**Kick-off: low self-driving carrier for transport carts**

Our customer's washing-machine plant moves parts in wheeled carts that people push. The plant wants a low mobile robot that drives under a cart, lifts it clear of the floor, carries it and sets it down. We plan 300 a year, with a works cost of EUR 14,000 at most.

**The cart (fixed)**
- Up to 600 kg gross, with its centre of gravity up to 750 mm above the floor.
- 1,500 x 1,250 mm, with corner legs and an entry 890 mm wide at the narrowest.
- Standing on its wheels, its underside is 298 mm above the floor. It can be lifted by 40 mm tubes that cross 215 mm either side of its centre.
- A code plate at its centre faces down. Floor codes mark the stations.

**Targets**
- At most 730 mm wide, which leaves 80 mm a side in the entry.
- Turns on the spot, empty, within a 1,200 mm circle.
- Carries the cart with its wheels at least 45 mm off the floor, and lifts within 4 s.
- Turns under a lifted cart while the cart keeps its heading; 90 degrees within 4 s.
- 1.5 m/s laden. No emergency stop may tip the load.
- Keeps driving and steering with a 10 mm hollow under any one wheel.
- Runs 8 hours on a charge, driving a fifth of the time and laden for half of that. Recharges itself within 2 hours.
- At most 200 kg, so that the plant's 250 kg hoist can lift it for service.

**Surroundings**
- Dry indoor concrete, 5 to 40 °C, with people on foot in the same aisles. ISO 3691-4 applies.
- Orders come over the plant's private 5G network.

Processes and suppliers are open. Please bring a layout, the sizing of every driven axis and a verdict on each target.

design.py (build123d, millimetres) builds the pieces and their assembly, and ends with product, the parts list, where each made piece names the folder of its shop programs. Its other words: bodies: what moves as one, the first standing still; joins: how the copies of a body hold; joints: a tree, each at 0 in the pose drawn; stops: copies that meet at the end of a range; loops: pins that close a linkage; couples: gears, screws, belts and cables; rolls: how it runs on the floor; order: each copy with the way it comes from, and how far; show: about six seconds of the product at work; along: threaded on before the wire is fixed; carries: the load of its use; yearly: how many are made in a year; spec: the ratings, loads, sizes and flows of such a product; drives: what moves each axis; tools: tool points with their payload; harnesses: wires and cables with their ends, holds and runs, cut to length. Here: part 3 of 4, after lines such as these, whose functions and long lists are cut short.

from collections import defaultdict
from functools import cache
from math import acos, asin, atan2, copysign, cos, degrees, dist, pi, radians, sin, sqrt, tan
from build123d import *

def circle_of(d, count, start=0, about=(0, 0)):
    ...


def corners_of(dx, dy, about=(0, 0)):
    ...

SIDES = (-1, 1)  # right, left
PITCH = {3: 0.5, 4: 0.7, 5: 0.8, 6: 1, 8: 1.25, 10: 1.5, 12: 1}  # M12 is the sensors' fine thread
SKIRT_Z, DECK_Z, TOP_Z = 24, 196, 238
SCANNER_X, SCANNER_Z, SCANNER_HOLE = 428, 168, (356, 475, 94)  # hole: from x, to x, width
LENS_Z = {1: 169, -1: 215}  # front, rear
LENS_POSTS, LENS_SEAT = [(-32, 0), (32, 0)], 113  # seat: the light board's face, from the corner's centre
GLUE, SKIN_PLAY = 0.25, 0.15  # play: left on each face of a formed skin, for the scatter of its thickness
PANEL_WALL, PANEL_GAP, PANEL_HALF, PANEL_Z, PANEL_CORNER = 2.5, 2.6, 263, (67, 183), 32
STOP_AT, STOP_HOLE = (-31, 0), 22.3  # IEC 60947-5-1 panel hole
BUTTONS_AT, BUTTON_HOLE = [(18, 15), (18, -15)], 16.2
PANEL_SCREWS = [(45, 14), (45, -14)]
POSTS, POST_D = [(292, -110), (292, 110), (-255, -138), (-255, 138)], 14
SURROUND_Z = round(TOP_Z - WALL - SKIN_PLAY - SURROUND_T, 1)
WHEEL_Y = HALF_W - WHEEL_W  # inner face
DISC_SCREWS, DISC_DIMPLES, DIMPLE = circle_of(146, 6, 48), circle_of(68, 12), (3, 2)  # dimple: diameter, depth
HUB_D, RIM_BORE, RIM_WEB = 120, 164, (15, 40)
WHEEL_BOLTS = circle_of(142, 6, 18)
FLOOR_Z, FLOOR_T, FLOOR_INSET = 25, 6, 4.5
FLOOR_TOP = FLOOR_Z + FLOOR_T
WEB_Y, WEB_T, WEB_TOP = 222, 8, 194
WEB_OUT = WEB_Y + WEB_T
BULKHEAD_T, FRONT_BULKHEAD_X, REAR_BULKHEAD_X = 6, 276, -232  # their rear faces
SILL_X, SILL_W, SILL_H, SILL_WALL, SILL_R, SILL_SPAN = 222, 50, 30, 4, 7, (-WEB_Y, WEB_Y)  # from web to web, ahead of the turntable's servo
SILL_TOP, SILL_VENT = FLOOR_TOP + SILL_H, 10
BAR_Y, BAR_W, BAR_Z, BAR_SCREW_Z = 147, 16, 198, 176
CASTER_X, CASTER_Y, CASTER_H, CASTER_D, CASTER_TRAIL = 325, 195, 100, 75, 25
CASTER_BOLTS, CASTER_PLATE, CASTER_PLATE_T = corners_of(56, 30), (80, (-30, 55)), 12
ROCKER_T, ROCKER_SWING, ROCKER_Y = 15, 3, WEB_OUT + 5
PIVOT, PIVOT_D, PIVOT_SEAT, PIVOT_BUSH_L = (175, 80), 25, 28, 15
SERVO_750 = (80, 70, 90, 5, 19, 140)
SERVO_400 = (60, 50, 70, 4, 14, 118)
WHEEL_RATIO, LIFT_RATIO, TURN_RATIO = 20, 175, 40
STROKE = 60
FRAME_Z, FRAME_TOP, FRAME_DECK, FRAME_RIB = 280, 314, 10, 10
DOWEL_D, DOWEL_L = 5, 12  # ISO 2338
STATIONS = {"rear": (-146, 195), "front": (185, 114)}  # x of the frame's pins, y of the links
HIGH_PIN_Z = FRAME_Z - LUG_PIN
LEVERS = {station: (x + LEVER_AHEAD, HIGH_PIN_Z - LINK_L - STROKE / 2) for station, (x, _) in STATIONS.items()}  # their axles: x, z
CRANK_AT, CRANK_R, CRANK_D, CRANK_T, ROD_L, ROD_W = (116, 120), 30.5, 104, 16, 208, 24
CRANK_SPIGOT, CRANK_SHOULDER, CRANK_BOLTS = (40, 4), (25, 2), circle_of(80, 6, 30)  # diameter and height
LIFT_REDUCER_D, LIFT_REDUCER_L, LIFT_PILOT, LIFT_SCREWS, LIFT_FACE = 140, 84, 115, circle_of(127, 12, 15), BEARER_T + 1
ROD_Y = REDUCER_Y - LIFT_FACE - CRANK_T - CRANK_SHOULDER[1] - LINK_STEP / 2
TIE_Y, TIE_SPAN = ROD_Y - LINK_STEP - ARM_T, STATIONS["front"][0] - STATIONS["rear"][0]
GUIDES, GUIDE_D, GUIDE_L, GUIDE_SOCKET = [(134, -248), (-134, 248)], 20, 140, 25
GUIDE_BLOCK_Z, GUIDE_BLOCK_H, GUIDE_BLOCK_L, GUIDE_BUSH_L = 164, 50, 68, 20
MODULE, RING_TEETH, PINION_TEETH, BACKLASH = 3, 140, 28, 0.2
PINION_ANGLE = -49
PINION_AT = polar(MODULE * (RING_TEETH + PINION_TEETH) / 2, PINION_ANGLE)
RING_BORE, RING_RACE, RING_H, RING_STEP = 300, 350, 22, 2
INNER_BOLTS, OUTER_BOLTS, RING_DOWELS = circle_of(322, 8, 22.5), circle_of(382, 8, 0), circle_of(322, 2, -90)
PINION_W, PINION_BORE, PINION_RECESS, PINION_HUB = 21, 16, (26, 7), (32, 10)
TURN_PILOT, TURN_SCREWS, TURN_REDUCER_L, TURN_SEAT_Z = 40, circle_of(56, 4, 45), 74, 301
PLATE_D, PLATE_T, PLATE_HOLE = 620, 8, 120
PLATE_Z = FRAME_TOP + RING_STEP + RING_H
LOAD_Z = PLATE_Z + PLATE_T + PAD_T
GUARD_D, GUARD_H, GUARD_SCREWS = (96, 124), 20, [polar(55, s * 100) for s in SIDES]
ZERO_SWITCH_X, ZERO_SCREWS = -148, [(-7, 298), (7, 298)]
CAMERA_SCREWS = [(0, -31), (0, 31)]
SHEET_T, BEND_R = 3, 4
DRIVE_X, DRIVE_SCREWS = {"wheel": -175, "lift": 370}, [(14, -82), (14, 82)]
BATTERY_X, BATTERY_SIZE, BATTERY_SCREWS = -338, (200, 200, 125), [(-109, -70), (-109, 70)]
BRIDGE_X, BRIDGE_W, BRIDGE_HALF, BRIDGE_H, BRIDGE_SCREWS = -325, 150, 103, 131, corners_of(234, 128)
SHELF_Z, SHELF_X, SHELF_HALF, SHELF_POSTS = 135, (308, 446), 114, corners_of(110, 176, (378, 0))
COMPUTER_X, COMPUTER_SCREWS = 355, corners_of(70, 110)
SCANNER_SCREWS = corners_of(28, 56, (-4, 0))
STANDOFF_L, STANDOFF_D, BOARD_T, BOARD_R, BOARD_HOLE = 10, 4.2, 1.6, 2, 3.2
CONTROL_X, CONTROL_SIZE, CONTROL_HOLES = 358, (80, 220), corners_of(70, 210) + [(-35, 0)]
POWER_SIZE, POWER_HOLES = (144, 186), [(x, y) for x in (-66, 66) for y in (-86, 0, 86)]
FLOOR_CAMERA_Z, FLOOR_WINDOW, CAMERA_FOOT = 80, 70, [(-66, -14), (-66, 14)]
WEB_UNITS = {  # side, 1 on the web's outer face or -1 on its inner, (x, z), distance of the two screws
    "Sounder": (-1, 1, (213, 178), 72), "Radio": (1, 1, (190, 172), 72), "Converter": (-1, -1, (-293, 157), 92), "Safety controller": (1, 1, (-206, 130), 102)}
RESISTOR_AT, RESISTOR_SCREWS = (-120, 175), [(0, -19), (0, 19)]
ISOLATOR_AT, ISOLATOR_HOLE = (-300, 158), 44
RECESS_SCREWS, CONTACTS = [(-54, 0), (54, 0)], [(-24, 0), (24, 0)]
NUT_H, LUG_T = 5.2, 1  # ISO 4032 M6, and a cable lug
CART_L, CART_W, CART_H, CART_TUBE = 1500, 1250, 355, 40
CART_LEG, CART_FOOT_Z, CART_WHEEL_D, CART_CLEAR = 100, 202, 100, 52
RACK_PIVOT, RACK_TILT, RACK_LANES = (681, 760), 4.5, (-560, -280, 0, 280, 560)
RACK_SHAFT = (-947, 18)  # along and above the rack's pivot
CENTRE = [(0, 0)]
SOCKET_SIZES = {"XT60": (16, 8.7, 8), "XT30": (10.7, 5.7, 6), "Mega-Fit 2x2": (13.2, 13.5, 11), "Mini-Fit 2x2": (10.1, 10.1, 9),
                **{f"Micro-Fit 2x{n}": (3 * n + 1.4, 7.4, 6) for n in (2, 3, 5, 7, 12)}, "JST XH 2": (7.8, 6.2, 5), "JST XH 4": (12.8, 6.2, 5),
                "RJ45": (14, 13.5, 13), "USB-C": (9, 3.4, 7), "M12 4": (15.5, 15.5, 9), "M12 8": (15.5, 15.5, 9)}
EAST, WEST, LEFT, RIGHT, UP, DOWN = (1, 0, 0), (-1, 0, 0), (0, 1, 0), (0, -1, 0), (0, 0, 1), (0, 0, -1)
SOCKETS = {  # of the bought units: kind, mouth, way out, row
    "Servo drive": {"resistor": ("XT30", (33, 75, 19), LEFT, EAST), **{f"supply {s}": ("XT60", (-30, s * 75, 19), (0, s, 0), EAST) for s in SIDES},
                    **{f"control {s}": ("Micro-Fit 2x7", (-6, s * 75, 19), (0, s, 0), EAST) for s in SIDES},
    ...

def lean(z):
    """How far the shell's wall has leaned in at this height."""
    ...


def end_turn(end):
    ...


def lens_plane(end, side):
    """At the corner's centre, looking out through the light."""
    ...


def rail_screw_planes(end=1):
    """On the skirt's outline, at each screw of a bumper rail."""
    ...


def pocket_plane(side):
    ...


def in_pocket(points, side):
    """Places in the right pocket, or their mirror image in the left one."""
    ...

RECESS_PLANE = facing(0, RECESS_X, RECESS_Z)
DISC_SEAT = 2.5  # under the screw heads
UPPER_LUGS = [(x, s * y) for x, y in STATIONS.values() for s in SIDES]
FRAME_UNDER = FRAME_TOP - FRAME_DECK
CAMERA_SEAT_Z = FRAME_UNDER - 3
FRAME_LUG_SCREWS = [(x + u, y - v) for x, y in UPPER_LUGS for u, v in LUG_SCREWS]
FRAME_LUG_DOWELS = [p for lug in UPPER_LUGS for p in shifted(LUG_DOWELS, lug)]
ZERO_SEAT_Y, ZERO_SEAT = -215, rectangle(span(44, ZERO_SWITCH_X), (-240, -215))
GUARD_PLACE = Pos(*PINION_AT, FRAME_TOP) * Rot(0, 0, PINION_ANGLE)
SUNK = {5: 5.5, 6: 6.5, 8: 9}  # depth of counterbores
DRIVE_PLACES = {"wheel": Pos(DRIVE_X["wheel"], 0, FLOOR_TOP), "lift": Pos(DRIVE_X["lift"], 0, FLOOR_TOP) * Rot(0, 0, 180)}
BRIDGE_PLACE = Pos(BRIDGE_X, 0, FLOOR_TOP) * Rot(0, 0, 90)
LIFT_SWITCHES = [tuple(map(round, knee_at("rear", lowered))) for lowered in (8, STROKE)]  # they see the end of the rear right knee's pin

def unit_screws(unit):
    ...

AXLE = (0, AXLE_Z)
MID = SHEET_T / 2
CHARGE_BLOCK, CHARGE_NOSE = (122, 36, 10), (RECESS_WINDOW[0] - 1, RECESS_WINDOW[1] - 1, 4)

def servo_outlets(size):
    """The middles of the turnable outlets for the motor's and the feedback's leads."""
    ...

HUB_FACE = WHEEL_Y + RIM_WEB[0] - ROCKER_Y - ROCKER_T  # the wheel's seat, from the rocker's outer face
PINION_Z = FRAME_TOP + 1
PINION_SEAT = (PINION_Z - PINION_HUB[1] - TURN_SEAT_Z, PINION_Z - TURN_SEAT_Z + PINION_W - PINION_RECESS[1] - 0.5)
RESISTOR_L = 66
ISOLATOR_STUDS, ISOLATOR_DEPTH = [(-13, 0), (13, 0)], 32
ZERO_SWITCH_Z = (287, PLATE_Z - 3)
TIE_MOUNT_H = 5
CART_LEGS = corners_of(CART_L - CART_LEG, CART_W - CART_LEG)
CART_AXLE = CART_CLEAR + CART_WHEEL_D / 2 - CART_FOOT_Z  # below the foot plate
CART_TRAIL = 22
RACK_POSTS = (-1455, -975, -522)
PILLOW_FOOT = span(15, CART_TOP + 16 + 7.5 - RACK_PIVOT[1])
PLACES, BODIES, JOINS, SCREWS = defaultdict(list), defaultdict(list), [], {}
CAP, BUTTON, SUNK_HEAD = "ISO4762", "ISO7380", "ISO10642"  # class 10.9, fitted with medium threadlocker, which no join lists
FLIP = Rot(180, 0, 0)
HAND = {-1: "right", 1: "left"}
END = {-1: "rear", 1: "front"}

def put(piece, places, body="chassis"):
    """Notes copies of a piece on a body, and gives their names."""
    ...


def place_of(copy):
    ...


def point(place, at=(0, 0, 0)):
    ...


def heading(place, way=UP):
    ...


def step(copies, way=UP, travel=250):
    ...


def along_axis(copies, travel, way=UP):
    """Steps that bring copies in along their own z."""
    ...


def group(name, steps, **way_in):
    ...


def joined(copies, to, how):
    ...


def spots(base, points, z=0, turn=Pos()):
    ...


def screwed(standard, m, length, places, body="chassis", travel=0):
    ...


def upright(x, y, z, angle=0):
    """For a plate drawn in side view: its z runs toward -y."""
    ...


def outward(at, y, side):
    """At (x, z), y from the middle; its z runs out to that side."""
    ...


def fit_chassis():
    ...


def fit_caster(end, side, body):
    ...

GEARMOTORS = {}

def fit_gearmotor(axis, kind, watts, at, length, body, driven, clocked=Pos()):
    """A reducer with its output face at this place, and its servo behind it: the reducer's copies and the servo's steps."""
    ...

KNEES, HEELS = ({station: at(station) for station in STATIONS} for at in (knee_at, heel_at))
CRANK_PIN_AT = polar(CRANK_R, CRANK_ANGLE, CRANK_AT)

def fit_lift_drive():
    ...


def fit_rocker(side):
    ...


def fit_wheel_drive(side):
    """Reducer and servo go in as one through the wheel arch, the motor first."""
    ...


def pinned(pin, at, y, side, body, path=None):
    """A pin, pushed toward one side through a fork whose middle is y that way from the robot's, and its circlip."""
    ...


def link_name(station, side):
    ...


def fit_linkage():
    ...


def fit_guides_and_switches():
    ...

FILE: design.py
def fit_lift_frame():
    body, seat, camera = "lift frame", Pos(*PINION_AT, TURN_SEAT_Z), Pos(0, 0, CAMERA_SEAT_Z) * Rot(0, 0, 180)
    mesh, guard = Rot(0, 0, PINION_ANGLE + 180 + 180 / PINION_TEETH), GUARD_PLACE
    switch, washer_z = upright(ZERO_SWITCH_X, ZERO_SEAT_Y, 0), PINION_Z + PINION_W - PINION_RECESS[1]
    reducer, servo = fit_gearmotor("turntable", "Turn", 400, seat * end_turn(-1), TURN_REDUCER_L, body, "pinion", mesh * end_turn(-1))
    built = [{"put": put("Lift frame", Pos(), body)},
             step(put("Guide rod", spots(Pos(), GUIDES, FRAME_Z + GUIDE_SOCKET), body), DOWN, 40),
             *screwed(SUNK_HEAD, 8, 20, spots(Pos(), GUIDES, FRAME_TOP), body),
             step(joined(put("Dowel", spots(Pos(), FRAME_LUG_DOWELS, FRAME_Z - DOWEL_L / 2), body), "Lift frame-1", "press"), DOWN, 15),
             step(put("Lug", spots(Pos(), UPPER_LUGS, FRAME_Z, FLIP), body), DOWN, 40),
             *screwed(CAP, 6, 40, spots(Pos(), FRAME_LUG_SCREWS, FRAME_TOP - SUNK[6]), body),
             step(reducer, DOWN, 80), *screwed(CAP, 5, 16, spots(Pos(*PINION_AT), TURN_SCREWS, FRAME_TOP - SUNK[5]), body), *servo,
             step(put("Code camera", camera, body), DOWN, 60), *screwed(CAP, 4, 12, spots(camera, CAMERA_SCREWS, -4, FLIP), body),
             step(put("Zero switch", switch, body), RIGHT, 20), *screwed(CAP, 4, 20, spots(switch, ZERO_SCREWS, 13), body)]
    pins = [entry for x, y in STATIONS.values() for s in SIDES for entry in pinned("Link pin", (x, HIGH_PIN_Z), y, s, body)]
    rings = put("Slewing inner ring", Pos(0, 0, FRAME_TOP), body) + put("Slewing gear ring", Pos(0, 0, FRAME_TOP + RING_STEP), "turntable")
    dowels = joined(put("Dowel", spots(Pos(), RING_DOWELS, FRAME_TOP - DOWEL_L / 2), body), rings[0], "press")
    return [*group(body, built), *pins, *fit_deck(), *group("slewing ring", [{"put": rings}, step(dowels, DOWN, 15)]),
            *screwed(CAP, 8, 30, spots(Pos(), INNER_BOLTS, FRAME_TOP + RING_H - SUNK[8]), body),
            step(put("Pinion", Pos(*PINION_AT, PINION_Z) * mesh, "pinion")), step(put("Pinion washer", Pos(*PINION_AT, washer_z), "pinion")),
            *screwed(CAP, 5, 12, [Pos(*PINION_AT, washer_z + 1.5)], "pinion"),
            step(put("Pinion guard", guard, body)), *screwed(BUTTON, 5, 30, spots(guard, GUARD_SCREWS, GUARD_H), body)]


def fit_drives_and_camera():
    drives, camera = list(DRIVE_PLACES.values()), Pos(0, 0, FLOOR_CAMERA_Z) * Rot(0, 0, 90) * FLIP
    built = [{"put": put("Camera bracket", Pos(0, 0, FLOOR_TOP))}, step(put("Code camera", camera)),
             *screwed(CAP, 4, 12, spots(camera, CAMERA_SCREWS, -4, FLIP)),
             *along_axis(put("Camera nut", spots(camera, CAMERA_SCREWS, SHEET_T)), 60)]
    return [step(put("Servo drive", drives)), *screwed(CAP, 5, 10, [p for d in drives for p in spots(d, DRIVE_SCREWS, 4)]),
            step(joined(put("Floor glass", Pos(0, 0, FLOOR_TOP)), "Floor plate-1", "glue")),
            *group("floor camera", built), *screwed(BUTTON, 5, 8, spots(Pos(), CAMERA_FOOT, FLOOR_TOP + SHEET_T))]


POWER_PLACE = Pos(BRIDGE_X, 0, FLOOR_TOP + BRIDGE_H - SHEET_T + STANDOFF_L)
CONTROL_PLACE = Pos(CONTROL_X, 0, SHELF_Z + STANDOFF_L)


def standoffs(sheet, at, points):
    return [{"put": sheet}, step(joined(put("Standoff", spots(at, points, -STANDOFF_L)), sheet[0], "press"), DOWN, 15)]


def fit_supply():
    battery, isolator = Pos(BATTERY_X, 0, FLOOR_TOP), outward(ISOLATOR_AT, WEB_Y, 1)
    built = [*standoffs(put("Battery bridge", BRIDGE_PLACE), POWER_PLACE, POWER_HOLES), step(put("Power board", POWER_PLACE)),
             *screwed(BUTTON, 3, 6, spots(POWER_PLACE, POWER_HOLES, BOARD_T))]
    return [{"put": put("Isolator", isolator), "path": [[0, -85, 0], [0, 0, 200]]}, step(put("Panel nut M22", isolator * Pos(0, 0, WEB_T)), LEFT, 90),
            step(put("Contact nut", spots(isolator, ISOLATOR_STUDS, -ISOLATOR_DEPTH - LUG_T, FLIP)), RIGHT, 15),
            *group("power deck", built), *screwed(BUTTON, 5, 8, spots(BRIDGE_PLACE, BRIDGE_SCREWS, SHEET_T)),
            {"put": put("Battery", battery), "path": [[-300, 0, 0]]}, *screwed(CAP, 5, 10, spots(battery, BATTERY_SCREWS, 4))]


def fit_controls():
    computer, scanner = Pos(COMPUTER_X, 0, SHELF_Z), Pos(SCANNER_X, 0, SHELF_Z)
    built = [*standoffs(put("Shelf", Pos(0, 0, SHELF_Z)), CONTROL_PLACE, CONTROL_HOLES),
             step(put("Shelf post", spots(Pos(), SHELF_POSTS, FLOOR_TOP)), DOWN, 30), *screwed(BUTTON, 5, 12, spots(Pos(), SHELF_POSTS, SHELF_Z + SHEET_T)),
             step(put("Computer", computer), DOWN, 120), *screwed(BUTTON, 4, 10, spots(computer, COMPUTER_SCREWS, SHEET_T)),
             step(put("Control board", CONTROL_PLACE)), *screwed(BUTTON, 3, 6, spots(CONTROL_PLACE, CONTROL_HOLES, BOARD_T)),
             step(put("Scanner spacer", spots(scanner, SCANNER_SCREWS, SHEET_T))), step(put("Scanner", Pos(SCANNER_X, 0, SCANNER_Z))),
             *screwed(BUTTON, 4, 40, spots(scanner, SCANNER_SCREWS, 0, FLIP))]
    return [*group("control deck", built), *screwed(BUTTON, 5, 16, spots(Pos(), SHELF_POSTS, FLOOR_Z, FLIP))]


def fit_web_units():
    resistor = Pos(*RESISTOR_AT, FLOOR_TOP)
    steps = [step(put("Brake resistor", resistor)), *screwed(BUTTON, 4, 10, spots(resistor, RESISTOR_SCREWS, 4))]
    for unit, (side, face, at, _) in WEB_UNITS.items():
        place = outward(at, WEB_OUT if face > 0 else -WEB_Y, side * face)
        steps += [{"put": put(unit, place), "path": [[0, side * face * 8, 0], [0, 0, 250]]}, *screwed(CAP, 4, 12, spots(place, unit_screws(unit), 4))]
    return steps


def fit_panel(end):
    pockets = {s: end_turn(end) * pocket_plane(s).offset(SKIN_PLAY).location for s in SIDES}
    stops = [pockets[s] * Pos(*in_pocket([STOP_AT], s)[0]) for s in SIDES]
    buttons, behind = spots(pockets[-1], BUTTONS_AT), Pos(0, 0, -PANEL_WALL - SKIN_PLAY) * FLIP
    recess = end_turn(end) * RECESS_PLANE.offset(-PANEL_WALL).location
    built = [{"put": put("End panel", end_turn(end))}, *along_axis(put("Stop legend", stops), 30),
             *along_axis(put("Stop button", [s * Pos(0, 0, 1.5) for s in stops]), 60),
             *along_axis(put("Panel nut M22", [s * behind for s in stops]), 45),
             *along_axis(put("Start button" if end > 0 else "Release button", buttons[0]) + put("Push button", buttons[1]), 45),
             *along_axis(put("Panel nut M16", [b * behind for b in buttons]), 30),
             *along_axis(put("Depth camera" if end > 0 else "Charging block", recess), 20, DOWN),
             *screwed(BUTTON, 4, 8 if end > 0 else 12, spots(recess, RECESS_SCREWS, PANEL_WALL + SKIN_PLAY))]
    if end < 0:
        built += along_axis(put("Charging contact", spots(recess, CONTACTS, CHARGE_NOSE[2])), 45)
        for z in (0, NUT_H + LUG_T):  # the cable's lug lies between the two nuts
            built += along_axis(put("Contact nut", spots(recess, CONTACTS, -CHARGE_BLOCK[2] - z, FLIP)), 20)
    return [*group(f"{END[end]} panel", built, path=[[end * 120, 0, 0]]),
            *screwed(BUTTON, 4, 10, [p for s in SIDES for p in spots(pockets[s], in_pocket(PANEL_SCREWS, s))])]


def fit_deck():
    return [step(put("Deck post", spots(Pos(), POSTS, FLOOR_TOP))), *screwed(BUTTON, 5, 16, spots(Pos(), POSTS, FLOOR_Z, FLIP)),
            step(put("Deck surround", Pos(0, 0, SURROUND_Z)))]


def fit_shell(end):
    cover = put(f"{END[end].title()} shell", Pos())
    lights = [lens_plane(end, s).offset(lean(LENS_Z[1]) - lean(LENS_Z[end])).location for s in SIDES]
    rail = joined(put("Bumper rail", end_turn(end)), cover[0], "glue")  # bonded, so that it comes off with its cover
    built = [{"put": cover}, *along_axis(joined(put("Lens", lights), cover[0], "glue"), 20, DOWN),
             *along_axis(put("Light board", [p * Pos(0, 0, LENS_SEAT - BOARD_T) for p in lights]), 20, DOWN),
             *along_axis(put("Lens screw", [s for p in lights for s in spots(p, LENS_POSTS, LENS_SEAT - BOARD_T, FLIP)]), 20),
             step(rail, (end, 0, 0), 420), step(joined(put("Safety edge", end_turn(end)), rail[0], "glue"), (end, 0, 0), 420)]
    # Each cover comes off past the wheels; the front one hops over the scanner, with the lift raised or the load plate unscrewed.
    path = [[28, 0, 0], [0, 0, 57], [520, 0, 0]] if end > 0 else [[0, 0, 2], [-620, 0, 0]]
    return [*group(f"{END[end]} cover", built, path=path), *along_axis(put("Rail screw", [p.offset(1.5).location for p in rail_screw_planes(end)]), 22),
            *screwed(BUTTON, 5, 16, [Pos(x, y, TOP_Z + SKIN_PLAY) for x, y in POSTS if x * end > 0])]


def fit_wheel(side):
    at, body, out = outward(AXLE, WHEEL_Y, side), f"{HAND[side]} wheel", (0, side, 0)
    rim = put("Wheel rim", at, body)
    tyre = {"put": joined(put("Tyre", at, body), rim[0], "overmould"), "in_place": "poured"}
    return [*group(body, [{"put": rim}, tyre], path=[[0, side * 80, 0]]), *screwed(CAP, 8, 25, spots(at, WHEEL_BOLTS, RIM_WEB[1] - SUNK[8]), body),
            step(put("Wheel disc", at * Pos(0, 0, RIM_WEB[1]), body), out, 30), *screwed(BUTTON, 5, 12, spots(at, DISC_SCREWS, RIM_WEB[1] + DISC_SEAT), body)]


def fit_load_plate():
    plate = put("Load plate", Pos(0, 0, PLATE_Z), "turntable")
    built = [{"put": plate}, step(joined(put("Load pad", [Pos(0, 0, PLATE_Z + PLATE_T) * Rot(0, 0, 90 * k) for k in range(4)], "turntable"), plate[0], "glue"))]
    return [*group("load plate", built), *screwed(SUNK_HEAD, 8, 20, spots(Pos(), OUTER_BOLTS, PLATE_Z + PLATE_T), "turntable")]


PADS = [f"Load pad-{k}" for k in range(1, 5)]


def load_cart():
    rack = Pos(RACK_PIVOT[0], 0, RACK_PIVOT[1]) * Rot(0, RACK_TILT, 0)
    shaft = point(rack, (RACK_SHAFT[0], 0, RACK_SHAFT[1]))[::2]
    take_ups = [outward(shaft, CART_W / 2 + 10, s) for s in SIDES]
    pillows = [outward(RACK_PIVOT, (CART_W - CART_TUBE) / 2, s) for s in SIDES]
    feet = spots(Pos(), CART_LEGS, CART_FOOT_Z)
    feet[1] *= Rot(0, 0, -60)
    wheels = [foot * upright(-CART_TRAIL * (k < 2), 0, CART_AXLE) for k, foot in enumerate(feet)]
    bolts = [p for foot in feet for p in spots(foot, corners_of(84, 68), -5, FLIP)]
    bolts += [p for t in take_ups for p in spots(t, [(-32, -176), (32, -176), (-28, -131), (28, -131)]) + spots(t, [(-26, -151), (26, -151)], 30)]
    bolts += [p * Pos(x, PILLOW_FOOT[1], 0) * Rot(-90, 0, 0) for p in pillows for x in (-53, 53)]
    bolts += [rack * outward(at, y, s) for s in SIDES for at, y in [*[((x, 112), 580) for x in RACK_POSTS], ((-1345, 50), 575), ((-95, 50), 575)]]
    legs = [Pos(x, y) * Rot(0, 0, angle) for (x, y), angle in zip(CART_LEGS, (0, -90, 90, 180))]
    parts = {"Cart frame": Pos(), "Cart leg": legs, "Cart code cross": Pos(), "Cart swivel fork": feet[:2], "Cart fixed fork": feet[2:], "Cart hub": wheels,
             "Cart tread": wheels, "Cart rack": rack,
             "Cart rollers": [rack * Pos(0, y) for y in RACK_LANES], "Cart pillow block": pillows, "Cart slide": take_ups, "Cart take-up": take_ups,
             "Cart spindle": take_ups,
             "Cart shaft": upright(shaft[0], 0, shaft[1]), "Cart chain": Pos(shaft[0], -130, shaft[1]), "Cart bolt": bolts}
    cart = [copy for piece, places in parts.items() for copy in put(piece, places, "cart")]
    return [step(cart, UP, 400)]


ORDER = [*fit_chassis(), *fit_caster(-1, -1, "chassis"), *fit_caster(-1, 1, "chassis"), *fit_lift_drive(), *fit_rocker(-1), *fit_rocker(1),
         *fit_wheel_drive(-1), *fit_wheel_drive(1), *fit_web_units(), *fit_drives_and_camera(),
         *fit_linkage(), *fit_guides_and_switches(), *fit_supply(), *fit_panel(1), *fit_panel(-1), *fit_controls(), *fit_lift_frame(),
         *fit_wheel(-1), *fit_wheel(1), *fit_shell(1), *fit_shell(-1), *fit_load_plate(), *load_cart()]


# ---------------------------------------------------------------- axes

def hinge(name, on, moves, at, axis=LEFT, **more):
    return {"name": name, "type": "hinge", "on": on, "moves": moves, "at": list(at), "axis": list(axis), **more}


def at_y(at, y):
    return [at[0], y, at[1]]


JOINTS = [
    {"name": "lift", "type": "slide", "on": "chassis", "moves": "lift frame", "at": [*GUIDES[0], GUIDE_BLOCK_Z + GUIDE_BLOCK_H / 2], "axis": list(UP),
     "range": [-STROKE, 0]},
    hinge("turntable", "lift frame", "turntable", (0, 0, FRAME_TOP + RING_H / 2), UP),
    # The cart has no guide: it lies loose on the pads, and stays on its casters for the last of the stroke
    {"name": "cart", "type": "slide", "on": "turntable", "moves": "cart", "at": [0, 0, LOAD_Z], "axis": list(UP), "range": [0, STROKE - CART_CLEAR],
     "lifts_off": True},
    hinge("pinion", "lift frame", "pinion", (*PINION_AT, TURN_SEAT_Z), UP),
    hinge("crank", "chassis", "crank", at_y(CRANK_AT, ROD_Y)),
    hinge("crank pin", "crank", "connecting rod", at_y(CRANK_PIN_AT, ROD_Y)),
]
JOINTS += [hinge(f"{station} lever", "chassis", f"{station} lever", at_y(axle, 0)) for station, axle in LEVERS.items()]
JOINTS.append(hinge("tie rod", "rear lever", "tie rod", at_y(HEELS["rear"], TIE_Y)))
LOOPS = [{"between": ["connecting rod", "rear lever"], "at": at_y(HEELS["rear"], ROD_Y), "axis": list(LEFT)},
         {"between": ["tie rod", "front lever"], "at": at_y(HEELS["front"], TIE_Y), "axis": list(LEFT)}]
STOPS, ROLLING = [{"joint": "cart", "at": 0, "between": ["Cart frame-1", PADS[0]]}], []
for station, (x, y) in STATIONS.items():
    for s in SIDES:
        link = link_name(station, s)
        JOINTS.append(hinge(link, f"{station} lever", link, at_y(KNEES[station], s * y)))
        LOOPS.append({"between": [link, "lift frame"], "at": [x, s * y, HIGH_PIN_Z], "axis": list(LEFT)})
for k, s in enumerate(SIDES, 1):
    rocker, wheel = f"{HAND[s]} rocker", f"{HAND[s]} wheel"
    JOINTS += [hinge(rocker, "chassis", rocker, at_y(PIVOT, s * (ROCKER_Y + ROCKER_T / 2)), range=[-ROCKER_SWING, ROCKER_SWING], holds_by="load"),
               hinge(wheel, rocker, wheel, at_y(AXLE, s * (WHEEL_Y + RIM_WEB[0])))]
    STOPS += [{"joint": rocker, "at": way * ROCKER_SWING, "between": [f"Rocker-{k}", f"Rocker buffer-{2 * k - (way < 0)}"]} for way in SIDES]
    ROLLING.append([wheel, f"Tyre-{k}"])
    for end in SIDES:
        caster = f"{END[end]} {HAND[s]} caster"
        JOINTS += [hinge(caster, rocker if end > 0 else "chassis", caster, (end * CASTER_X, s * CASTER_Y, CASTER_H - 17), UP),
                   hinge(caster + " wheels", caster, caster + " wheels", (end * CASTER_X - CASTER_TRAIL, s * CASTER_Y, CASTER_D / 2))]
        ROLLING.append([caster + " wheels", *BODIES[caster + " wheels"]])

COUPLES = [{"follows": "pinion", "drive": "turntable", "ratio": -RING_TEETH / PINION_TEETH, "between": ["Pinion-1", "Slewing gear ring-1"]}]
for axis, on, output, ratio in (("right wheel", "right rocker", "right wheel", -WHEEL_RATIO), ("left wheel", "left rocker", "left wheel", -WHEEL_RATIO),
                                ("lift", "chassis", "crank", LIFT_RATIO), ("turntable", "lift frame", "pinion", TURN_RATIO)):
    reducer, servo, _ = GEARMOTORS[axis]
    JOINTS.append(hinge(axis + " rotor", on, axis + " rotor", point(place_of(servo[0])), UP if axis == "turntable" else LEFT))
    COUPLES.append({"follows": axis + " rotor", "drive": output, "ratio": ratio, "between": reducer[1:], "unit": True})

DRIVES = [
    # 2.4 N m (7.2 peak) x 20 x 0.9; 3,480 rpm gives 2 m/s
    *[{"joint": f"{HAND[s]} wheel", "by": GEARMOTORS[f"{HAND[s]} wheel"][1], "rated": 43, "peak": 120, "speed": 1040, "brake": True} for s in SIDES],
    # The motor turns the crank, whose longest lever is 31 mm a radian: 6.4 kN takes 218 N m at a bush friction of 0.08, and 235 at 0.15.
    # The reducer's 270 N m (held to 400 at the peak), less that friction, is given as a force on the slide
    {"joint": "lift", "by": GEARMOTORS["lift"][1], "rated": 7500, "peak": 11200, "speed": 30, "brake": True},
    # the reducer's 32 N m (64 peak) x 5 x 0.95; 2,000 rpm
    {"joint": "turntable", "by": GEARMOTORS["turntable"][1], "rated": 150, "peak": 300, "speed": 60, "brake": True},
]


# ---------------------------------------------------------------- wiring

BUS, GUARDS = ["+24V", "GND", "CAN_H", "CAN_L"], ["STO_A", "STO_B", "HALT", "BRAKE"]
FIELDS, SPEEDS = ([f"{net}_{k}" for k in range(1, 5)] for net in ("FIELD", "SPEED"))

PINS = {
    "bus": BUS, "lift drive": BUS + GUARDS, "wheel drive": [*BUS, *GUARDS, "RELEASE", *SPEEDS, "GND"], "converter": ["VIN", "GND", "VOUT", "GND"],
    "trunk": [*BUS, *GUARDS, "STOP_A2", "STOP_B2", "RUN", "CHARGE", "LAMP", "ZERO"],
    "safety front": ["STOP_A0", "STOP_B0", "OSSD_A", "OSSD_B", *FIELDS, "EDGE_FRONT", "RESET"],
    "safety rear": ["SAFETY", *BUS[1:], *GUARDS, "STOP_A4", "STOP_B4", "EDGE_REAR", "LIFT_UP", "LIFT_DOWN", "RELEASE", "OVERRIDE", "POWER_A", "POWER_B",
                    "HALF_LIVE", "DRIVE_LIVE", "DOCK_LIVE", *SPEEDS],
    **{f"stop {k}": [f"STOP_{c}{n}" for c in "AB" for n in (k - 1, k)] for k in range(1, 5)},
    "scanner": ["SENSORS", "GND", "OSSD_A", "OSSD_B", *FIELDS], "light": ["+24V", "LAMP"], "sounder": ["+24V", "SOUND"], "start": ["START", "GND"],
    "reset": ["RESET", "SENSORS"], "release": ["RELEASE", "SAFETY"], "override": ["OVERRIDE", "SENSORS"],
    "front edge": ["EDGE_FRONT", "GND"], "rear edge": ["EDGE_REAR", "GND"],
    "lift up": ["SENSORS", "GND", "LIFT_UP"], "lift down": ["SENSORS", "GND", "LIFT_DOWN"], "zero": ["SENSORS", "GND", "ZERO"],
}
SUPPLIES = {"+24V": "red", "SAFETY": "red", "VOUT": "red", "VIN": "brown", "BRAKE": "grey", "RELEASE": "grey", "GND": "black"}
COLOURS = {**SUPPLIES, "CAN_H": "yellow", "CAN_L": "green", "STOP": "orange", "STO": "orange", "OSSD": "orange", "POWER": "violet", "EDGE": "brown",
           "LAMP": "blue"}
CORES = ("brown", "white", "blue", "black", "grey", "pink", "green", "yellow")
SWITCH_CORES = ("brown", "blue", "black")  # supply, 0 V and output of a three-wire switch, IEC 60947-5-2
HARNESSES = []


def wires(nets, amps=0.1, start="a", skip=0):
    """Pin to pin from an end to the end b, whose first pins may be skipped."""
    supply, signal = ("AWG20", "AWG26") if amps > 2 else ("AWG24", "AWG24")
    return [[net, f"{start}.{k}", f"b.{k + skip}", f"{supply if net in SUPPLIES else signal} {COLOURS.get(net) or COLOURS.get(net.split('_')[0], 'white')}",
             amps if net in SUPPLIES else 0.1] for k, net in enumerate(nets, 1)]


def cable(kind, d, nets=(), to="b", skip=0, **more):
    colours = SWITCH_CORES if len(nets) == len(SWITCH_CORES) else CORES
    cores = [[net, str(k + skip), str(k), colour, 0.3] for k, (net, colour) in enumerate(zip(nets, colours), 1)]
    return [{"kind": kind, "d": d, "from": "a", "to": to, **({"cores": cores} if cores else more)}]


def header(board, ref):
    return {"board": board, "ref": ref}


def plug(copy, name, **more):
    kind, at, out, row = SOCKETS[copy.rpartition("-")[0]][name]
    place = place_of(copy)
    return {"on": copy, "by": kind, "at": point(place, at), "out": heading(place, out), "row": heading(place, row), **more}


def pigtail(copy, at, out):
    return {"on": copy, "by": "lead", "at": list(at), "out": list(out)}


def ring(copy, at, away):
    return {"on": copy, "by": "ring M6", "at": point(place_of(copy), at), "out": list(away), "row": heading(place_of(copy), DOWN)}


def tie(copy, at, along):
    return {"tie": copy, "at": list(at), "along": list(along)}


def step_of(copy, steps=ORDER):
    """The list of steps in which a copy is put, and its place there."""
    for k, entry in enumerate(steps):
        if found := (steps, k) if copy in entry.get("put", ()) else step_of(copy, entry.get("steps", ())):
            return found


def mount(host, at, normal, along, d):
    """Sticks a tie mount on a face of the host, for a bundle of this diameter."""
    body = next(name for name, members in BODIES.items() if host in members)
    stuck = joined(put("Tie mount", Plane(at, along, normal).location, body), host, "glue")
    steps, k = step_of("@welded chassis" if step_of(host, ORDER[:1]) else host)
    steps.insert(k + 1, step(stuck, normal, 15))
    return tie(stuck[0], Vector(at) + Vector(normal) * (TIE_MOUNT_H + d / 2 + 0.2), along)


def harness(name, after, ends, *ways, cover=None, **conductors):
    """A way lists ends by name, holds, leading points and the free lengths between holds."""
    holds, runs = {}, []
    for way in ways:
        via = []
        for stop in way:
            if isinstance(stop, dict):
                key = next((key for key, hold in holds.items() if hold is stop), f"h{len(holds) + 1}")
                holds[key] = stop
            via.append(key if isinstance(stop, dict) else list(stop) if isinstance(stop, tuple) else stop)
        runs.append({"via": via, "cover": cover} if cover else via)
    for end in ends.values():
        if "board" in end or end["by"] in SOCKET_SIZES:
            end["keyed"] = f"label: {name}"
    HARNESSES.append({"name": name, "after": after, "ends": ends, "holds": holds, "runs": runs, **conductors})


def lead(name, after, a, way, b, **more):
    harness(name, after, {"a": a, "b": b}, ["a", *way, "b"], **more)


def power_pair(net, amps):
    return [["GND", "a.1", "b.1", "AWG12 silicone black", amps], [net, "a.2", "b.2", "AWG12 silicone red", amps]]


def servo_leads(axis, after, drive, socket, out, size, amps, motor_way, feedback_way):
    _, servo, frame = GEARMOTORS[axis]
    ends = {kind: pigtail(servo[0], Vector(point(place_of(servo[0]), at)) + Vector(out) * 7, out) for kind, at in servo_outlets(frame).items()}
    phases = [[net, f"a.{k}", f"b.{k}", f"{size} silicone {colour}", amps] for k, (net, colour) in enumerate(zip("UVW", ("red", "white", "black")), 1)]
    lead(f"{axis.capitalize()} motor", after, ends["motor"], motor_way, plug(drive, f"motor {socket}"), wires=phases, cover="braid")
    lead(f"{axis.capitalize()} feedback", after, ends["feedback"], feedback_way, plug(drive, f"feedback {socket}"),
         cables=cable("6x0.14 screened twisted-pair robot cable", 4.6, ("+5V", "0V", "DATA+", "DATA-", "BRAKE+", "BRAKE-")))


# Rails
#   48 V     battery (51.2 V, 20 Ah) > isolator > fuse 30 A on the power board; the dock charges it at 20 A through relay K3
#   DRIVE    48 V > DC relays K1 and K2 in series > wheel drive (limited to 24 A) and lift drive (12 A), on AWG12 pairs; it lifts only at a standstill.
#            Over 59 V the wheel drive's chopper turns what the pack won't take (1.5 kJ a laden stop) into the brake resistor
#   VOUT     48 V or the charging contacts, each through a diode > fuse 5 A > converter 24 V, 6.2 A. So a dock or a service pack wakes a flat robot
#   24 V     VOUT > fuse 3 A > trunk > computer 1.6 A, the drives' logic 0.3 A, K3, lights and sounder 0.15 A
#   SAFETY   VOUT > fuse 3 A > safety controller 0.25 A > coils of K1, K2 and K4 0.1 A, and by its force-guided relay BRAKE > four brakes 1.75 A
#   SENSORS  24 V > a resettable 0.5 A fuse on each board > scanner 0.17 A, the three switches, reset and override buttons
#   3.3 V    converter on the control board, 0.5 A; the computer feeds the cameras by USB and the radio by PoE
# Loads
#   wheel servos (20 A)                        wheel drive, by their motor leads; encoder and brake by their feedback cables
#   lift (20 A) and turntable (11 A) servos    lift drive, likewise
#   four stop buttons (two chains), scanner, both safety edges, lift switches, reset and override buttons    inputs of the safety controller
#   start button, zero switch                  inputs of the control board
#   lights, sounder, K2 after precharge, K3    transistors on the control board
#   release button                             SAFETY > the wheel brakes, past all logic, so that the robot can be pushed; torque stays off while it is in
# Plugs
#   The boards feed lights and sounder by two-pole Micro-Fit headers; buttons and edges have JST XH, so their leads fit no 24 V output.
# Stops
#   Scanner, edge or stop button drop HALT, and the motors brake at 1.5 m/s2 (SS1). At rest, or at once if SPEED leaves that ramp, the safety controller
#   drops STO and BRAKE. After a stop button it then opens K1 and K2, which carry no current by then; HALF, DRIVE and DOCK are read back for welded contacts.
#   It picks the scanner's field (FIELD) by safe speed and the lift switches: long and wider than the cart when laden, and with the lift down under 0.3 m/s
#   narrower than the cart's legs. It holds reversing, which only the rear edge guards, to 0.1 m/s; likewise backing off while override is held.
POWER, CONTROL, WHEEL_DRIVE, LIFT_DRIVE, COMPUTER = "Power board-1", "Control board-1", "Servo drive-1", "Servo drive-2", "Computer-1"
SAFETY, SILL, RIGHT_WEB = "Safety controller-1", "Front sill-1", "Right side web-1"
BAR_TOP, ADAPTER_TOP, BRIDGE_SIDE, BULKHEAD_FACE = BAR_Z + SHEET_T, CRANK_AT[1] + SERVO_750[0] / 2, -BRIDGE_HALF - MID, FRONT_BULKHEAD_X + BULKHEAD_T
DECK, TIE_STEP = "@control deck", 120


def along_bar(side, d):
    """Ties at even steps along a cable bar."""
    ties = [tie(f"Cable bar-{1 + (side > 0)}", (x, side * BAR_Y, BAR_TOP + d / 2 + 0.2), EAST) for x in range(-215, 266, TIE_STEP)]
    return [stop for hold in ties for stop in (hold, TIE_STEP)][:-1]


def on_post(number, d):
    """A tie round one of the shelf's posts, on its outer side, and low enough that the lead clears the shelf's edge."""
    x, y = SHELF_POSTS[number - 1]
    return tie(f"Shelf post-{number}", (x, y + copysign((POST_D + d) / 2 + 0.2, y), 70), DOWN)


def on_left_web(x, d):
    return mount("Left side web-1", (x, WEB_Y + WEB_T / 2, WEB_TOP), UP, (0.6, 0.8, 0), d)


def wire_power():
    fork, split = {"at": [-330, 120, 208], "along": list(LEFT)}, {"at": [-425, 0, 192], "along": list(EAST)}
    studs = [ring("Isolator-1", (*at, -ISOLATOR_DEPTH), UP) for at in ISOLATOR_STUDS]
    harness("Battery", "Battery-1", {"pack": plug("Battery-1", "power"), "out": studs[0], "in": studs[1], "board": header(POWER, "J1")},
            ["pack", 145, (-405, 62, 205), (-345, 85, 212), fork, 100, (-318, 170, 206), "in"],
            ["board", 85, (-305, 84, 218), fork, 110, (-296, 170, 206), "out"],
            wires=[["PACK", "pack.2", "in.1", "AWG12 silicone red", 26], ["BAT", "out.1", "board.2", "AWG12 silicone red", 26],
                   ["GND", "pack.1", "board.1", "AWG12 silicone black", 26]])
    contacts = [ring(f"Charging contact-{k}", (0, 0, -CHARGE_NOSE[2] - CHARGE_BLOCK[2] - NUT_H), UP) for k in (1, 2)]
    harness("Charging", "@rear panel", {"plus": contacts[0], "minus": contacts[1], "board": header(POWER, "J4")},
            ["plus", 72, (-452, 15, 182), split, 110, (-385, 25, 218), "board"], ["minus", 72, (-452, -15, 182), split],
            wires=[["DOCK", "plus.1", "board.2", "AWG12 silicone red", 20], ["GND", "minus.1", "board.1", "AWG12 silicone black", 20]])
    lead("Wheel drive supply", "Battery-1", header(POWER, "J2"),
         [145, (-288, -95, 218), (-284, -118, 180), mount("Battery bridge-1", (-266, BRIDGE_SIDE, 138), RIGHT, (0.6, 0, -0.8), 9.2), 150, (-228, -128, 95),
          (-207, -122, 58)], plug(WHEEL_DRIVE, "supply -1"), wires=power_pair("DRIVE", 24))
    lead("Brake resistor", "Code camera-1", pigtail("Brake resistor-1", point(place_of("Brake resistor-1"), (-RESISTOR_L / 2, 0, 14)), WEST),
         [135, (-178, 160, 47), (-150, 118, 50)], plug(WHEEL_DRIVE, "resistor"),
         wires=[[net, f"a.{k}", f"b.{k}", "AWG16 silicone white", 5] for k, net in enumerate(("CHOPPER", "DRIVE"), 1)])
    lead("Converter", "Battery-1", header(POWER, "J18"), [150, (-324, -85, 214), (-322, -125, 196), (-321, -150, 170)], plug("Converter-1", "power"),
         wires=wires(PINS["converter"], 4.5), cover="twisted")
    lead("Lift drive supply", DECK, header(POWER, "J3"),
         [150, (-268, -62, 219), (-248, -115, 212), *along_bar(-1, 9.2), 92, (298, -141, 188),
          mount("Front bulkhead-1", (BULKHEAD_FACE, -130, 142), EAST, DOWN, 9.2), 94, (312, -116, 108), on_post(1, 9.2), 122, (345, -110, 50), (385, -122, 48)],
         plug(LIFT_DRIVE, "supply 1"), wires=power_pair("DRIVE", 12))


def wire_servos():
    for s in SIDES:
        servo_leads(f"{HAND[s]} wheel", "Code camera-1", WHEEL_DRIVE, s, DOWN, "AWG14", 20, [215 + s * 5, (-48, s * 135, 52), (-66, s * 65, 44), (-90, s * 27, 49)],
                    [165 - s * 5, (-50, s * 108, 66), (-82, s * 62, 52)])
    servo_leads("lift", DECK, LIFT_DRIVE, -1, EAST, "AWG14", 20,
                [88, mount(SILL, (213, 120, SILL_TOP), UP, (0.6, -0.8, 0), 8.2), 55,
                 mount(SILL, (SILL_X, 68, SILL_TOP), UP, RIGHT, 8.2), 118, (255, 27, 66)],
                [108, mount(SILL, (214, 163, SILL_TOP), UP, (0.8, -0.6, 0), 4.6), 71,
                 mount(SILL, (235, 100, SILL_TOP), UP, RIGHT, 4.6), 118, (262, 56, 60)])
    servo_leads("turntable", "@lift frame", LIFT_DRIVE, 1, WEST, "AWG16", 11,
                [270, (75, -180, 145), (85, -150, 85), mount(SILL, (213, -140, SILL_TOP), UP, EAST, 6.6), 113, (250, -132, 65), (260, -104, 44),
                 mount("Floor plate-1", (259, -70, FLOOR_TOP), UP, LEFT, 6.6), 88, (270, -30, 49)],
                [258, (78, -165, 120), (88, -122, 76), mount(SILL, (213, -118, SILL_TOP), UP, EAST, 4.6), 140, (248, -113, 64),
                 (268, -92, 55), (282, -60, 51)])


def wire_controls():
    ties = along_bar(1, 7.1)
    harness("Trunk", DECK, {"a": header(POWER, "J5"), "safety": plug(SAFETY, "front"), "b": header(CONTROL, "J1")},
            ["a", 155, (-295, 105, 200), *ties, 150, (312, 112, 203), (332, 68, 186), "b"],
            ["safety", 72, (-200, 250, 190), on_left_web(-216, 4.3), 112, (-240, 190, 207), (-238, 158, 206), ties[0]],
            wires=wires(PINS["trunk"], 3) + wires(PINS["safety front"], 3, "safety", len(PINS["trunk"])), cover="braid")
    lead("Safety controller", DECK, header(POWER, "J17"), [175, (-305, 112, 203), (-272, 165, 205), on_left_web(-248, 7.3), 74, (-232, 251, 191)],
         plug(SAFETY, "rear"), wires=wires(PINS["safety rear"], 2.1), cover="braid")
    lead("Wheel drive control", "Battery-1", header(POWER, "J6"),
         [140, (-300, -112, 195), mount("Battery bridge-1", (-275, BRIDGE_SIDE, 105), RIGHT, (0.8, 0, -0.6), 6.4), 165, (-228, -142, 76), (-186, -128, 55)],
         plug(WHEEL_DRIVE, "control -1"), wires=wires(PINS["wheel drive"], 1), cover="twisted")
    lead("Lift drive control", DECK, header(CONTROL, "J2"), [150, (332, 116, 178), (326, 126, 135), on_post(2, 4.8), 87, (355, 110, 52)],
         plug(LIFT_DRIVE, "control -1"), wires=wires(PINS["lift drive"], 1), cover="twisted")
    lead("Battery data", "Battery-1", header(POWER, "J7"), [80, (-404, -70, 204)], plug("Battery-1", "data"), wires=wires(BUS), cover="twisted")
    lead("Computer supply", DECK, header(CONTROL, "J3"), [103, (308, -49, 176), (291, -48, 140)], plug(COMPUTER, "supply"), wires=wires(BUS, 1.6),
         cover="twisted")
    lead("Scanner safety", DECK, header(CONTROL, "J4"), [110, (381, -88, 178), (402, -112, 181)], plug("Scanner-1", "safety"),
         cables=cable("8x0.14 cable", 4.9, PINS["scanner"]))
    lead("Sounder", DECK, header(CONTROL, "J13"),
         [108, (326, -128, 180), mount("Front bulkhead-1", (BULKHEAD_FACE, -178, 170), EAST, RIGHT, 2.8), 108, (286, -238, 176)], plug("Sounder-1", "supply"),
         wires=wires(PINS["sounder"]), cover="twisted")
    sensor = "3x0.14 robot cable"
    fork = mount(RIGHT_WEB, (-215, -WEB_OUT, 160), RIGHT, EAST, 6)
    switches = {job: pigtail(f"Lift switch-{k}", point(place_of(f"Lift switch-{k}"), (0, 0, 35)), RIGHT) for k, job in enumerate(("up", "down"), 1)}
    harness("Lift switches", "Battery-1", {"a": header(POWER, "J15"), **switches},
            ["a", 190, (-345, -125, 209), (-325, -205, 207), mount(RIGHT_WEB, (-290, -WEB_Y - WEB_T / 2, WEB_TOP), UP, EAST, 6), 95, (-252, -240, 185), fork,
             115, (-165, -272, 165), "up"], [fork, 130, (-165, -272, 128), "down"],
            cables=cable(sensor, 3, PINS["lift up"], "up") + cable(sensor, 3, PINS["lift down"], "down", len(PINS["lift up"])))
    lead("Zero switch", "@lift frame", header(POWER, "J16"),
         [115, (-322, -112, 200), mount("Battery bridge-1", (-310, BRIDGE_SIDE, 140), RIGHT, (0.6, 0, -0.8), 3), 175, (-265, -128, 112), (-215, -110, 85),
          mount(WHEEL_DRIVE, (-199, -60, FLOOR_TOP + 35), UP, LEFT, 3), 345, (-197, 55, 175),
          mount("Lift frame-1", (-195, -60, FRAME_Z + 1), DOWN, RIGHT, 3), 70, mount("Lift frame-1", (-195, -130, FRAME_Z + 1), DOWN, RIGHT, 3), 130,
          (-183, -195, 272), (-168, -219, 268)],
         pigtail("Zero switch-1", (ZERO_SWITCH_X, ZERO_SEAT_Y - 4, ZERO_SWITCH_Z[0]), DOWN), cables=cable(sensor, 3, PINS["zero"]))


def wire_data():
    usb, patch = cable("USB cable, high-flex", 3.5, amps=0.5), cable("Cat6 slim patch cable", 4, amps=0.2)
    lead("Floor camera", DECK, plug("Code camera-1", "data"),
         [175, (12, 68, 125), (55, 60, 163), mount("Lift reducer-1", (CRANK_AT[0], 55, ADAPTER_TOP), UP, EAST, 3.5), 190, (185, 53, 140), (220, 50, 108)],
         plug(COMPUTER, "down"), cables=usb)
    lead("Load camera", "@lift frame", plug("Code camera-2", "data"),
         [44, mount("Lift frame-1", (-80, 0, FRAME_UNDER), DOWN, WEST, 3.5), 305, (-112, 8, 262), (-70, 20, 220), (10, 35, 178),
          mount("Lift reducer-1", (90, 39, ADAPTER_TOP), UP, EAST, 3.5), 52, mount("Lift reducer-1", (142, 39, ADAPTER_TOP), UP, EAST, 3.5), 168,
          (190, 38, 138), (222, 28, 108)], plug(COMPUTER, "up"), cables=usb)
    lead("Depth camera", DECK, plug("Depth camera-1", "data"), [145, (455, -100, 128), (415, -120, 118)], plug(COMPUTER, "depth"), cables=usb)
    lead("Scanner data", DECK, plug("Scanner-1", "data"), [140, (408, 130, 148)], plug(COMPUTER, "scanner"), cables=patch)
    lead("Radio", DECK, plug("Radio-1", "data"),
         [112, (292, 244, 172), mount("Front bulkhead-1", (BULKHEAD_FACE, 178, 170), EAST, RIGHT, 4), 145, (340, 135, 126)], plug(COMPUTER, "radio"),
         cables=patch)


def wire_end(end, board, top, more, stops, lights, buttons, edge):
    """Buttons, lights and safety edge of one end; places are as at the front, top is the height of the arches over the board, more the length they add."""
    first, name = 1 + 2 * (end < 0), END[end].capitalize()

    def here(*points):
        return [(end * x, end * y, z) for x, y, z in points]

    for k, s in enumerate(SIDES):
        ref, number = stops[k]
        lead(f"Stop button {number}", DECK, header(board, ref), [140 + more, *here((366, s * 125, top), (372, s * 172, 145))],
             plug(f"Stop button-{first + k}", "contacts"), wires=wires(PINS[f"stop {number}"]), cover="twisted")
        lead(f"{name} {HAND[end * s]} light", DECK, header(board, lights[k]), [210, *here((348, s * 125, top), (338, s * 215, top))],
             header(f"Light board-{first + k}", "J1"), wires=wires(PINS["light"]), cover="twisted")
        job = (("start", "reset") if end > 0 else ("release", "override"))[k]
        button = f"Push button-{1 + (end < 0)}" if k else f"{job.title()} button-1"
        lead(f"{name} {job} button", DECK, header(board, buttons[k]),
             [105 + 35 * k + more, *here((384 + 12 * k, -120, top), (398 + 4 * k, -138, 145 - 25 * k))], plug(button, "contacts"),
             wires=wires(PINS[job]), cover="twisted")
    lead(f"{name} edge", DECK, header(board, edge), [265 + more, *here((415, 70 + 30 * end, top), (458, 78, 150), (466, 50, 60))],
         plug(f"Safety edge-{1 + (end < 0)}", "contacts"), wires=wires(PINS[f"{END[end]} edge"]), cover="twisted")


wire_power()
wire_servos()
wire_controls()
wire_data()
wire_end(1, CONTROL, 175, 0, [("J5", 1), ("J6", 2)], ("J7", "J8"), ("J9", "J10"), "J11")
wire_end(-1, POWER, 200, 35, [("J9", 4), ("J8", 3)], ("J11", "J10"), ("J12", "J13"), "J14")


# ---------------------------------------------------------------- bill of materials

SERVO_750_NAME = "servo motor 48 V 750 W, 2.4 N m, 80 flange, with 2 N m 24 V brake and safety-rated absolute encoder"
SERVO_400_NAME = "servo motor 48 V 400 W, 1.27 N m, 60 flange, with 24 V brake and absolute encoder"
HUB_REDUCER_NAME = "planetary wheel hub reducer 20:1, sealed, on tapered roller bearings, 6 kN radial"
LIFT_REDUCER_NAME = "cycloidal reducer size 140, 175:1, 270 N m (670 peak), output flange on its own roller bearing, 11 kN radial"
TURN_REDUCER_NAME = "planetary reducer 40:1, 32 N m, keyed shaft"
RING_NAME = "four-point slewing ring bearing 350, sealed, external gear module 3 x 140, two dowel holes"
CASTER_NAME = "twin-wheel swivel castor 75 mm, polyurethane, 300 kg"
CART_NAME = "transport cart with roller rack (the customer's load)"


def made(folder, material, finish, **more):
    return {"folder": folder, "material": material, "finish": finish, **more}


def bought(name, finish, grams, threads=(), **more):
    return {"bought": name, "finish": finish, "grams": grams, "threads": list(threads), **more}


def tapped(m, at, mouth, bottom):
    return [{"male": False, "d": m, "pitch": PITCH.get(m, 1), "from": [x, y, mouth], "to": [x, y, bottom]} for x, y in at]


def stud(m, pitch, root, tip, at=CENTRE):
    return [{"male": True, "d": m, "pitch": pitch, "from": [x, y, root], "to": [x, y, tip]} for x, y in at]


def motor_threads(size, face):
    return tapped(size[3], circle_of(size[2], 4, 45), face, face + 11)


def copies(piece, shape):
    return [place * shape for place in PLACES[piece]]


PIECES = {
    "Front shell": made("front_shell", "ABS", "#c3c9c3 plastic"),
    "Rear shell": made("rear_shell", "ABS", "#c3c9c3 plastic"),
    "End panel": made("end_panel", "ABS", "#26282a plastic"),
    "Deck surround": made("deck_surround", "ABS", "black plastic"),
    "Lens": made("lens", "PC", "#e4f2f4 plastic"),
    "Bumper rail": made("bumper_rail", "aluminium 6063-T6", "aluminium"),
    "Deck post": made("deck_post", "aluminium 6061-T6", "aluminium"),
    "Wheel rim": made("wheel_rim", "cast iron", "#d2571e paint"),
    "Tyre": made("tyre", "rubber", "#222222 rubber"),
    "Wheel disc": made("wheel_disc", "aluminium 6061-T6", "black paint"),
    "Lift frame": made("lift_frame", "aluminium A356", "aluminium"),
    "Pinion": made("pinion", "alloy steel 42CrMo4", "blackened steel"),
    "Pinion guard": made("pinion_guard", "acetal (POM)", "light grey plastic"),
    "Load plate": made("load_plate", "structural steel S355", "black paint"),
    "Load pad": made("load_pad", "rubber NBR", "black rubber"),
    "Floor plate": made("floor_plate", "structural steel S355", "black paint"),
    "Right side web": made("right_side_web", "structural steel S355", "black paint", threads=tapped(12, LIFT_SWITCHES, WEB_T, 0)),
    "Left side web": made("left_side_web", "structural steel S355", "black paint"),
    "Front bulkhead": made("front_bulkhead", "mild steel S235", "black paint"),
    "Rear bulkhead": made("rear_bulkhead", "mild steel S235", "black paint"),
    "Front sill": made("front_sill", "mild steel S235", "black paint"),
    "Buffer ledge": made("buffer_ledge", "mild steel S235", "black paint"),
    "Panel post": made("panel_post", "mild steel S235", "black paint"),
    "Caster plate": made("caster_plate", "structural steel S355", "black paint"),
    "Shell tab": made("shell_tab", "mild steel S235", "black paint"),
    "Rocker": made("rocker", "structural steel S355", "black paint"),
    "Pivot sleeve": made("pivot_sleeve", "structural steel S355", "black paint"),
    "Cheek shim": made("cheek_shim", "stainless steel 304", "steel"),
    "Pivot cheek": made("pivot_cheek", "structural steel S355", "zinc steel"),
    "Pivot pin": made("pivot_pin", "alloy steel 42CrMo4", "blackened steel"),
    "Keeper plate": made("keeper_plate", "mild steel S235", "zinc steel"),
    "Lug": made("lug", "aluminium 6061-T6", "aluminium"),
    "Link": made("link", "structural steel S355", "blackened steel"),
    "Torque arm": made("torque_arm", "structural steel S355", "blackened steel"),
    "Torque tube": made("torque_tube", "structural steel S355", "blackened steel"),
    "Tube plug": made("tube_plug", "structural steel S355", "blackened steel"),
    "Crank bearer": made("crank_bearer", "structural steel S355", "black paint"),
    "Connecting rod": made("connecting_rod", "structural steel S355", "blackened steel"),
    "Tie rod": made("tie_rod", "structural steel S355", "blackened steel"),
    "Link pin": made("link_pin", "alloy steel 42CrMo4", "steel"),
    "Knee pin": made("knee_pin", "alloy steel 42CrMo4", "steel"),
    "Heel pin": made("heel_pin", "alloy steel 42CrMo4", "steel"),
    "Cross shaft": made("cross_shaft", "hardened shaft steel", "steel"),
    "Crank": made("crank", "alloy steel 42CrMo4", "blackened steel"),
    "Guide rod": made("guide_rod", "hardened shaft steel", "steel"),
    "Guide block": made("guide_block", "aluminium 6061-T6", "aluminium"),
    "Guide shim": made("guide_shim", "stainless steel 304", "steel"),
    "Cable bar": made("cable_bar", "mild steel S235", "black paint"),
    "Battery bridge": made("battery_bridge", "aluminium 5052-H32", "aluminium"),
    "Camera bracket": made("camera_bracket", "mild steel S235", "zinc steel"),
    "Shelf": made("shelf", "aluminium 5052-H32", "aluminium"),
    "Shelf post": made("shelf_post", "aluminium 6061-T6", "aluminium"),
    "Charging block": made("charging_block", "acetal (POM)", "black plastic"),
    "Charging contact": made("charging_contact", "brass C360", "brass"),
    "Power board": made("power_board", "FR4", "green plastic"),
    "Control board": made("control_board", "FR4", "green plastic"),
    "Light board": made("light_board", "FR4", "white plastic"),
    "Rear caster plate": made("rear_caster_plate", "structural steel S355", "black paint"),
    "Servo 750": bought(SERVO_750_NAME, "black paint", 2200),
    "Servo 750 rotor": bought(SERVO_750_NAME, "steel", 800),
    "Servo 400": bought(SERVO_400_NAME, "black paint", 1200),
    "Servo 400 rotor": bought(SERVO_400_NAME, "steel", 400),
    "Hub reducer": bought(HUB_REDUCER_NAME, "blackened steel", 2000, motor_threads(SERVO_750, -ROCKER_T)),
    "Hub reducer input": bought(HUB_REDUCER_NAME, "steel", 140),
    "Hub reducer output": bought(HUB_REDUCER_NAME, "blackened steel", 2600, tapped(8, WHEEL_BOLTS, HUB_FACE, HUB_FACE - 12)),
    "Lift reducer": bought(LIFT_REDUCER_NAME, "dark grey paint", 3400, tapped(6, LIFT_SCREWS, 0, -13) + motor_threads(SERVO_750, -LIFT_REDUCER_L)),
    "Lift reducer input": bought(LIFT_REDUCER_NAME, "steel", 140),
    "Lift reducer output": bought(LIFT_REDUCER_NAME, "steel", 3300, tapped(8, CRANK_BOLTS, LIFT_FACE, 0)),
    "Turn reducer": bought(TURN_REDUCER_NAME, "black paint", 850, tapped(5, TURN_SCREWS, 0, -11) + motor_threads(SERVO_400, -TURN_REDUCER_L)),
    "Turn reducer input": bought(TURN_REDUCER_NAME, "steel", 100),
    "Turn reducer output": bought(TURN_REDUCER_NAME, "steel", 180, tapped(5, CENTRE, PINION_SEAT[1], PINION_SEAT[1] - 13)),
    "Slewing inner ring": bought(RING_NAME, "steel", 4300),
    "Slewing gear ring": bought(RING_NAME, "steel", 7000, tapped(8, OUTER_BOLTS, RING_H, 0)),
    "Caster mount": bought(CASTER_NAME, "zinc steel", 380, tapped(8, CASTER_BOLTS, 0, -10)),
    "Caster fork": bought(CASTER_NAME, "zinc steel", 330),
    "Caster wheels": bought(CASTER_NAME, "dark grey plastic", 480),
    "Pivot bush": bought("flanged dry bush 25x28x16.5, steel-backed PTFE", "bronze", 20),
    "Link bush": bought("flanged dry bush 20x23x12, steel-backed PTFE", "bronze", 14),
    "Guide bush": bought("dry bush 20x23x20, steel-backed PTFE", "bronze", 15),
    "Floor glass": bought("toughened glass disc 84x4, anti-reflective", "clear", 55, material="glass"),
    "Edge trim": bought("clip-on edge trim for 6 mm plate, PVC on a steel carrier", "black plastic", 14),
    "Circlip": bought("circlip DIN 471 20x1.2", "blackened steel", 2, flexible=True, material="spring steel"),
    "Pinion washer": bought("mudguard washer 5.3x25x1.5", "zinc steel", 5),
    "Rocker buffer": bought("polyurethane buffer 25x15, 90 Shore A, M6 stud", "black rubber", 16, stud(6, 1, 0, -6), material="rubber"),
    "Battery": bought("LiFePO4 battery pack 51.2 V 20 Ah with BMS protection, thermistors and CAN", "#2b4a78 paint", 9500),
    "Isolator": bought("battery isolator switch 60 V 100 A with long key", "red plastic", 130,
                       stud(22, 1, 0, 16) + stud(6, 1, -ISOLATOR_DEPTH, -ISOLATOR_DEPTH - 10, ISOLATOR_STUDS)),
    "Servo drive": bought("two-axis servo drive 48 V, 2 x 20 A (60 A peak), CANopen, brake chopper, safe torque off, quick stop, safe speed outputs, "
                          "separate 24 V inputs for brake supply and brake release", "dark grey paint", 620),
    "Safety controller": bought("safety controller 24 V 6 W, PL e, with speed monitor for two axes, 8k2 edge inputs, timed outputs, "
                                "force-guided 4 A relay output and CAN", "#d9c52b plastic", 350),
    "Converter": bought("DC-DC converter 36-75 V to 24 V 150 W, cooled through its base", "aluminium", 300),
    "Brake resistor": bought("aluminium-clad brake resistor 2.2 ohm, 2 kJ a stop, with leads", "aluminium", 120),
    "Computer": bought("fanless navigation computer 24 V 25 W with CAN and PoE Ethernet switch", "aluminium", 700, tapped(4, COMPUTER_SCREWS, 0, -9)),
    "Radio": bought("5G terminal with two aerials, PoE 6 W", "dark grey plastic", 160),
    "Sounder": bought("warning sounder 24 V 1 W", "black plastic", 50),
    "Scanner": bought("safety laser scanner 24 V 4 W, 275 degrees, two OSSD outputs, four field-set inputs and Ethernet", "black plastic", 670, tapped(4, SCANNER_SCREWS, 0, 9)),
    "Scanner spacer": bought("aluminium spacer 4.3x10x30", "aluminium", 5),
    "Code camera": bought("code-reading camera with ring light, USB 5 V 2.5 W", "black paint", 110),
    "Depth camera": bought("depth camera, USB 5 V 2.5 W", "black plastic", 80, tapped(4, RECESS_SCREWS, 0, -6)),
    "Lift switch": bought("inductive proximity sensor M12x1, 4 mm, PNP 24 V", "steel", 25, stud(12, 1, 32, 0)),
    "Switch nut": bought("sensor lock nut M12x1", "steel", 4, tapped(12, CENTRE, 0, 4)),
    "Zero switch": bought("inductive proximity sensor, block type, 5 mm, PNP 24 V", "black plastic", 30),
    "Stop button": bought("emergency stop button 22 mm, two NC contacts, 24 V 3 A", "#d8281c plastic", 35, stud(22, 1, 0, -36)),
    "Stop legend": bought("emergency stop legend disc 50 mm", "#d9c52b plastic", 3),
    "Panel nut M22": bought("panel nut M22x1", "black plastic", 3, tapped(22, CENTRE, 0, 5)),
    "Push button": bought("push button 16 mm, one NO contact, 24 V 1 A", "#4a4d50 paint", 14, stud(16, 1, 0, -24)),
    "Start button": bought("push button 16 mm, stainless bezel, one NO contact, 24 V 1 A", "steel", 14, stud(16, 1, 0, -24)),
    "Release button": bought("latching push button 16 mm, stainless bezel, one NO contact, 24 V 3 A", "steel", 14, stud(16, 1, 0, -24)),
    "Panel nut M16": bought("panel nut M16x1", "steel", 3, tapped(16, CENTRE, 0, 3)),
    "Safety edge": bought("switching safety edge 17x10, EPDM, 8k2 end resistor, made to length", "black rubber", 190, material="rubber EPDM"),
    "Tie mount": bought("self-adhesive cable tie mount 16x8", "black plastic", 1),
    "Standoff": {"bought": "STANDOFF M3x10"},
    "Dowel": {"bought": f"ISO2338 {DOWEL_D}x{DOWEL_L}"},
    "Rail screw": {"bought": "ISO7380 M5x12", "finish": "zinc steel"},
    "Camera nut": {"bought": "ISO4032 M4"},
    "Contact nut": {"bought": "ISO4032 M6"},
    "Lens screw": {"bought": "TAPPING 2.9x9.5"},
    **{name: {"bought": f"{standard} M{m}x{length}"} for name, (standard, m, length) in SCREWS.items()},
    "Cart frame": bought(CART_NAME, "#1b86a6 paint", 52000, prop=True),
    "Cart leg": bought(CART_NAME, "#1b86a6 paint", 4000, prop=True),
    "Cart code cross": bought(CART_NAME, "light grey paint", 1800, prop=True),
    "Cart swivel fork": bought(CART_NAME, "zinc steel", 900, prop=True),
    "Cart fixed fork": bought(CART_NAME, "zinc steel", 600, prop=True),
    "Cart hub": bought(CART_NAME, "light grey paint", 400, prop=True),
